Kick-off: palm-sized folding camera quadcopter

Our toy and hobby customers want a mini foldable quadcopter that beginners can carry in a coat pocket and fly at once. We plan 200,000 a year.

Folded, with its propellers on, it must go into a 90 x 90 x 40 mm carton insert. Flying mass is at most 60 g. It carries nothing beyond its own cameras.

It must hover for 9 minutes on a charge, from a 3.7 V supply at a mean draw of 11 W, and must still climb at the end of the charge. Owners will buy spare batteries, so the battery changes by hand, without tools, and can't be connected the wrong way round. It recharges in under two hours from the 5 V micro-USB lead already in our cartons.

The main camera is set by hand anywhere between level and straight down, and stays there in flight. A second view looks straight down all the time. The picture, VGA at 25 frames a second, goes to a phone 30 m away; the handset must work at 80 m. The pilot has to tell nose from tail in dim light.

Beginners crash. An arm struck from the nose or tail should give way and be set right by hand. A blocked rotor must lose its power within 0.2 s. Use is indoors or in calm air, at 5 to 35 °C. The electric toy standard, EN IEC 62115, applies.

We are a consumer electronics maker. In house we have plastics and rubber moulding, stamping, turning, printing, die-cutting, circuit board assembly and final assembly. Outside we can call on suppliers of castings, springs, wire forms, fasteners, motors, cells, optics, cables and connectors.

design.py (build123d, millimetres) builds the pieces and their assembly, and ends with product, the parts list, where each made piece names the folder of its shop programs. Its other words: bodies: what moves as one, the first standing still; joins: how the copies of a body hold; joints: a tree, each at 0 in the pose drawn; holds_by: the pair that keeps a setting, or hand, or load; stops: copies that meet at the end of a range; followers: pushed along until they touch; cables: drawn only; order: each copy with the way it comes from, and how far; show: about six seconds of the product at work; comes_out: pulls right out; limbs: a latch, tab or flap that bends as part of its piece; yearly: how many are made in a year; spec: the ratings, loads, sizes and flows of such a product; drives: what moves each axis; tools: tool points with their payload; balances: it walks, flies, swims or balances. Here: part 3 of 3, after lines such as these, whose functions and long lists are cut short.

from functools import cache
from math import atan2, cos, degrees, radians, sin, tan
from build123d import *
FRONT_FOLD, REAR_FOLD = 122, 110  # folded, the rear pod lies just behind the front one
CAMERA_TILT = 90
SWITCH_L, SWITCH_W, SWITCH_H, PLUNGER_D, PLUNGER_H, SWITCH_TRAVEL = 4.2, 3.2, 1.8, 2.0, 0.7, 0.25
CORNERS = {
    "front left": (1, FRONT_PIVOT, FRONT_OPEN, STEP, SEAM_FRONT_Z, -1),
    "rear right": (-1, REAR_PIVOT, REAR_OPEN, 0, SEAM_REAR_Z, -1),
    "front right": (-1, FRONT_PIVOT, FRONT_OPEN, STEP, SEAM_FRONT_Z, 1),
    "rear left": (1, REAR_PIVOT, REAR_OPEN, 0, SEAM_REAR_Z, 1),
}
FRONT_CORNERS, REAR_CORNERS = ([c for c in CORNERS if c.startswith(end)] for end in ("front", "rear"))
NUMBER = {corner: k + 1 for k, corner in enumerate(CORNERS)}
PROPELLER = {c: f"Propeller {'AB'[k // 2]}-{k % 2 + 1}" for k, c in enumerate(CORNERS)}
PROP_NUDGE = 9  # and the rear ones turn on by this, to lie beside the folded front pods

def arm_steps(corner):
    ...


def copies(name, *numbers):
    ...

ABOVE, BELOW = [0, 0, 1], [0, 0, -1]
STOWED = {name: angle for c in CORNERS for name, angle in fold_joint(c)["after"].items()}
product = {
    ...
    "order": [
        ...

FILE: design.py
        {"group": "flight controller", "steps": [
            {"put": ["Flight board-1"]},
            {"put": [*copies("Motor socket", 1, 2, 3, 4), "Lamp socket-1", "Video socket-1"], "from": ABOVE, "travel": 5},
            {"put": ["Switch body-1", "Switch plunger-1"], "from": ABOVE, "travel": 5},
            {"put": ["Battery header-1"], "from": BELOW, "travel": 5},
            {"put": ["Tail lamp-1"], "from": BELOW, "travel": 5}]},
        {"put": ["@flight controller"], "from": ABOVE, "travel": 25},
        {"put": copies("Body screw", 1, 2), "from": ABOVE, "travel": 12},
        *(step for c in CORNERS for step in ({"group": f"{c} limb", "steps": arm_steps(c)}, {"put": [f"@{c} limb"], "from": ABOVE, "travel": 32})),
        {"put": [*(f"Motor plug-{NUMBER[c]}" for c in FRONT_CORNERS), "Lamp plug-1", "Video plug-1"], "path": [[0, -3.3, 0], [0, 0, 10]]},
        {"put": [f"Motor plug-{NUMBER[c]}" for c in REAR_CORNERS], "path": [[0, 3.3, 0], [0, 0, 10]]},
        {"group": "roof", "steps": [{"put": ["Top shell-1"]}, {"put": ["Barometer pad-1"], "from": BELOW, "travel": 15}]},
        {"put": ["@roof"], "from": ABOVE, "travel": 20},
        {"put": copies("Pivot screw", 1, 2, 3, 4), "from": ABOVE, "travel": 12},
        {"put": list(PROPELLER.values()), "from": ABOVE, "travel": 10},
        {"group": "charger", "steps": [{"put": ["Charger board-1"]}, {"put": ["USB socket-1"], "from": ABOVE, "travel": 8}]},
        # the cell's leads are soldered to socket and charger outside the case, which they then enter together
        {"group": "battery pack", "steps": [
            {"put": ["Battery tray-1"]},
            {"put": ["Cell-1", "Cell protection-1", "Battery socket-1", "@charger"], "from": ABOVE, "travel": 10},
            {"put": ["Battery lid-1"], "from": ABOVE, "travel": 10}]},
        {"put": ["@battery pack"], "from": [0, 1, 0], "travel": 58},
    ],
    "show": [
        {"move": {"switch": SWITCH_TRAVEL}, "seconds": 0.3},
        {"move": {"switch": 0}, "light": True, "seconds": 0.3},
        {"move": {**{f"{c} rotor": 1800 for c in CORNERS}, "camera tilt": CAMERA_TILT}, "seconds": 1.5, "steady": True},
        {"move": {**{name: 3600 + angle for name, angle in STOWED.items()}, "camera tilt": 0}, "seconds": 1.5, "steady": True},
        {"move": {f"{c} fold": FRONT_FOLD for c in FRONT_CORNERS}, "seconds": 1},  # the front arms fold first, and unfold last
        {"move": {**{f"{c} fold": REAR_FOLD for c in REAR_CORNERS}, **{f"{c} rotor": 3600 + STOWED[f"{c} rotor"] + PROP_NUDGE for c in REAR_CORNERS}}, "seconds": 1},
    ],
    "spec": {"grams": 50, "volts": 3.7, "watts": 11, "run_hours": 0.15, "size": [None, None, 35]},
}
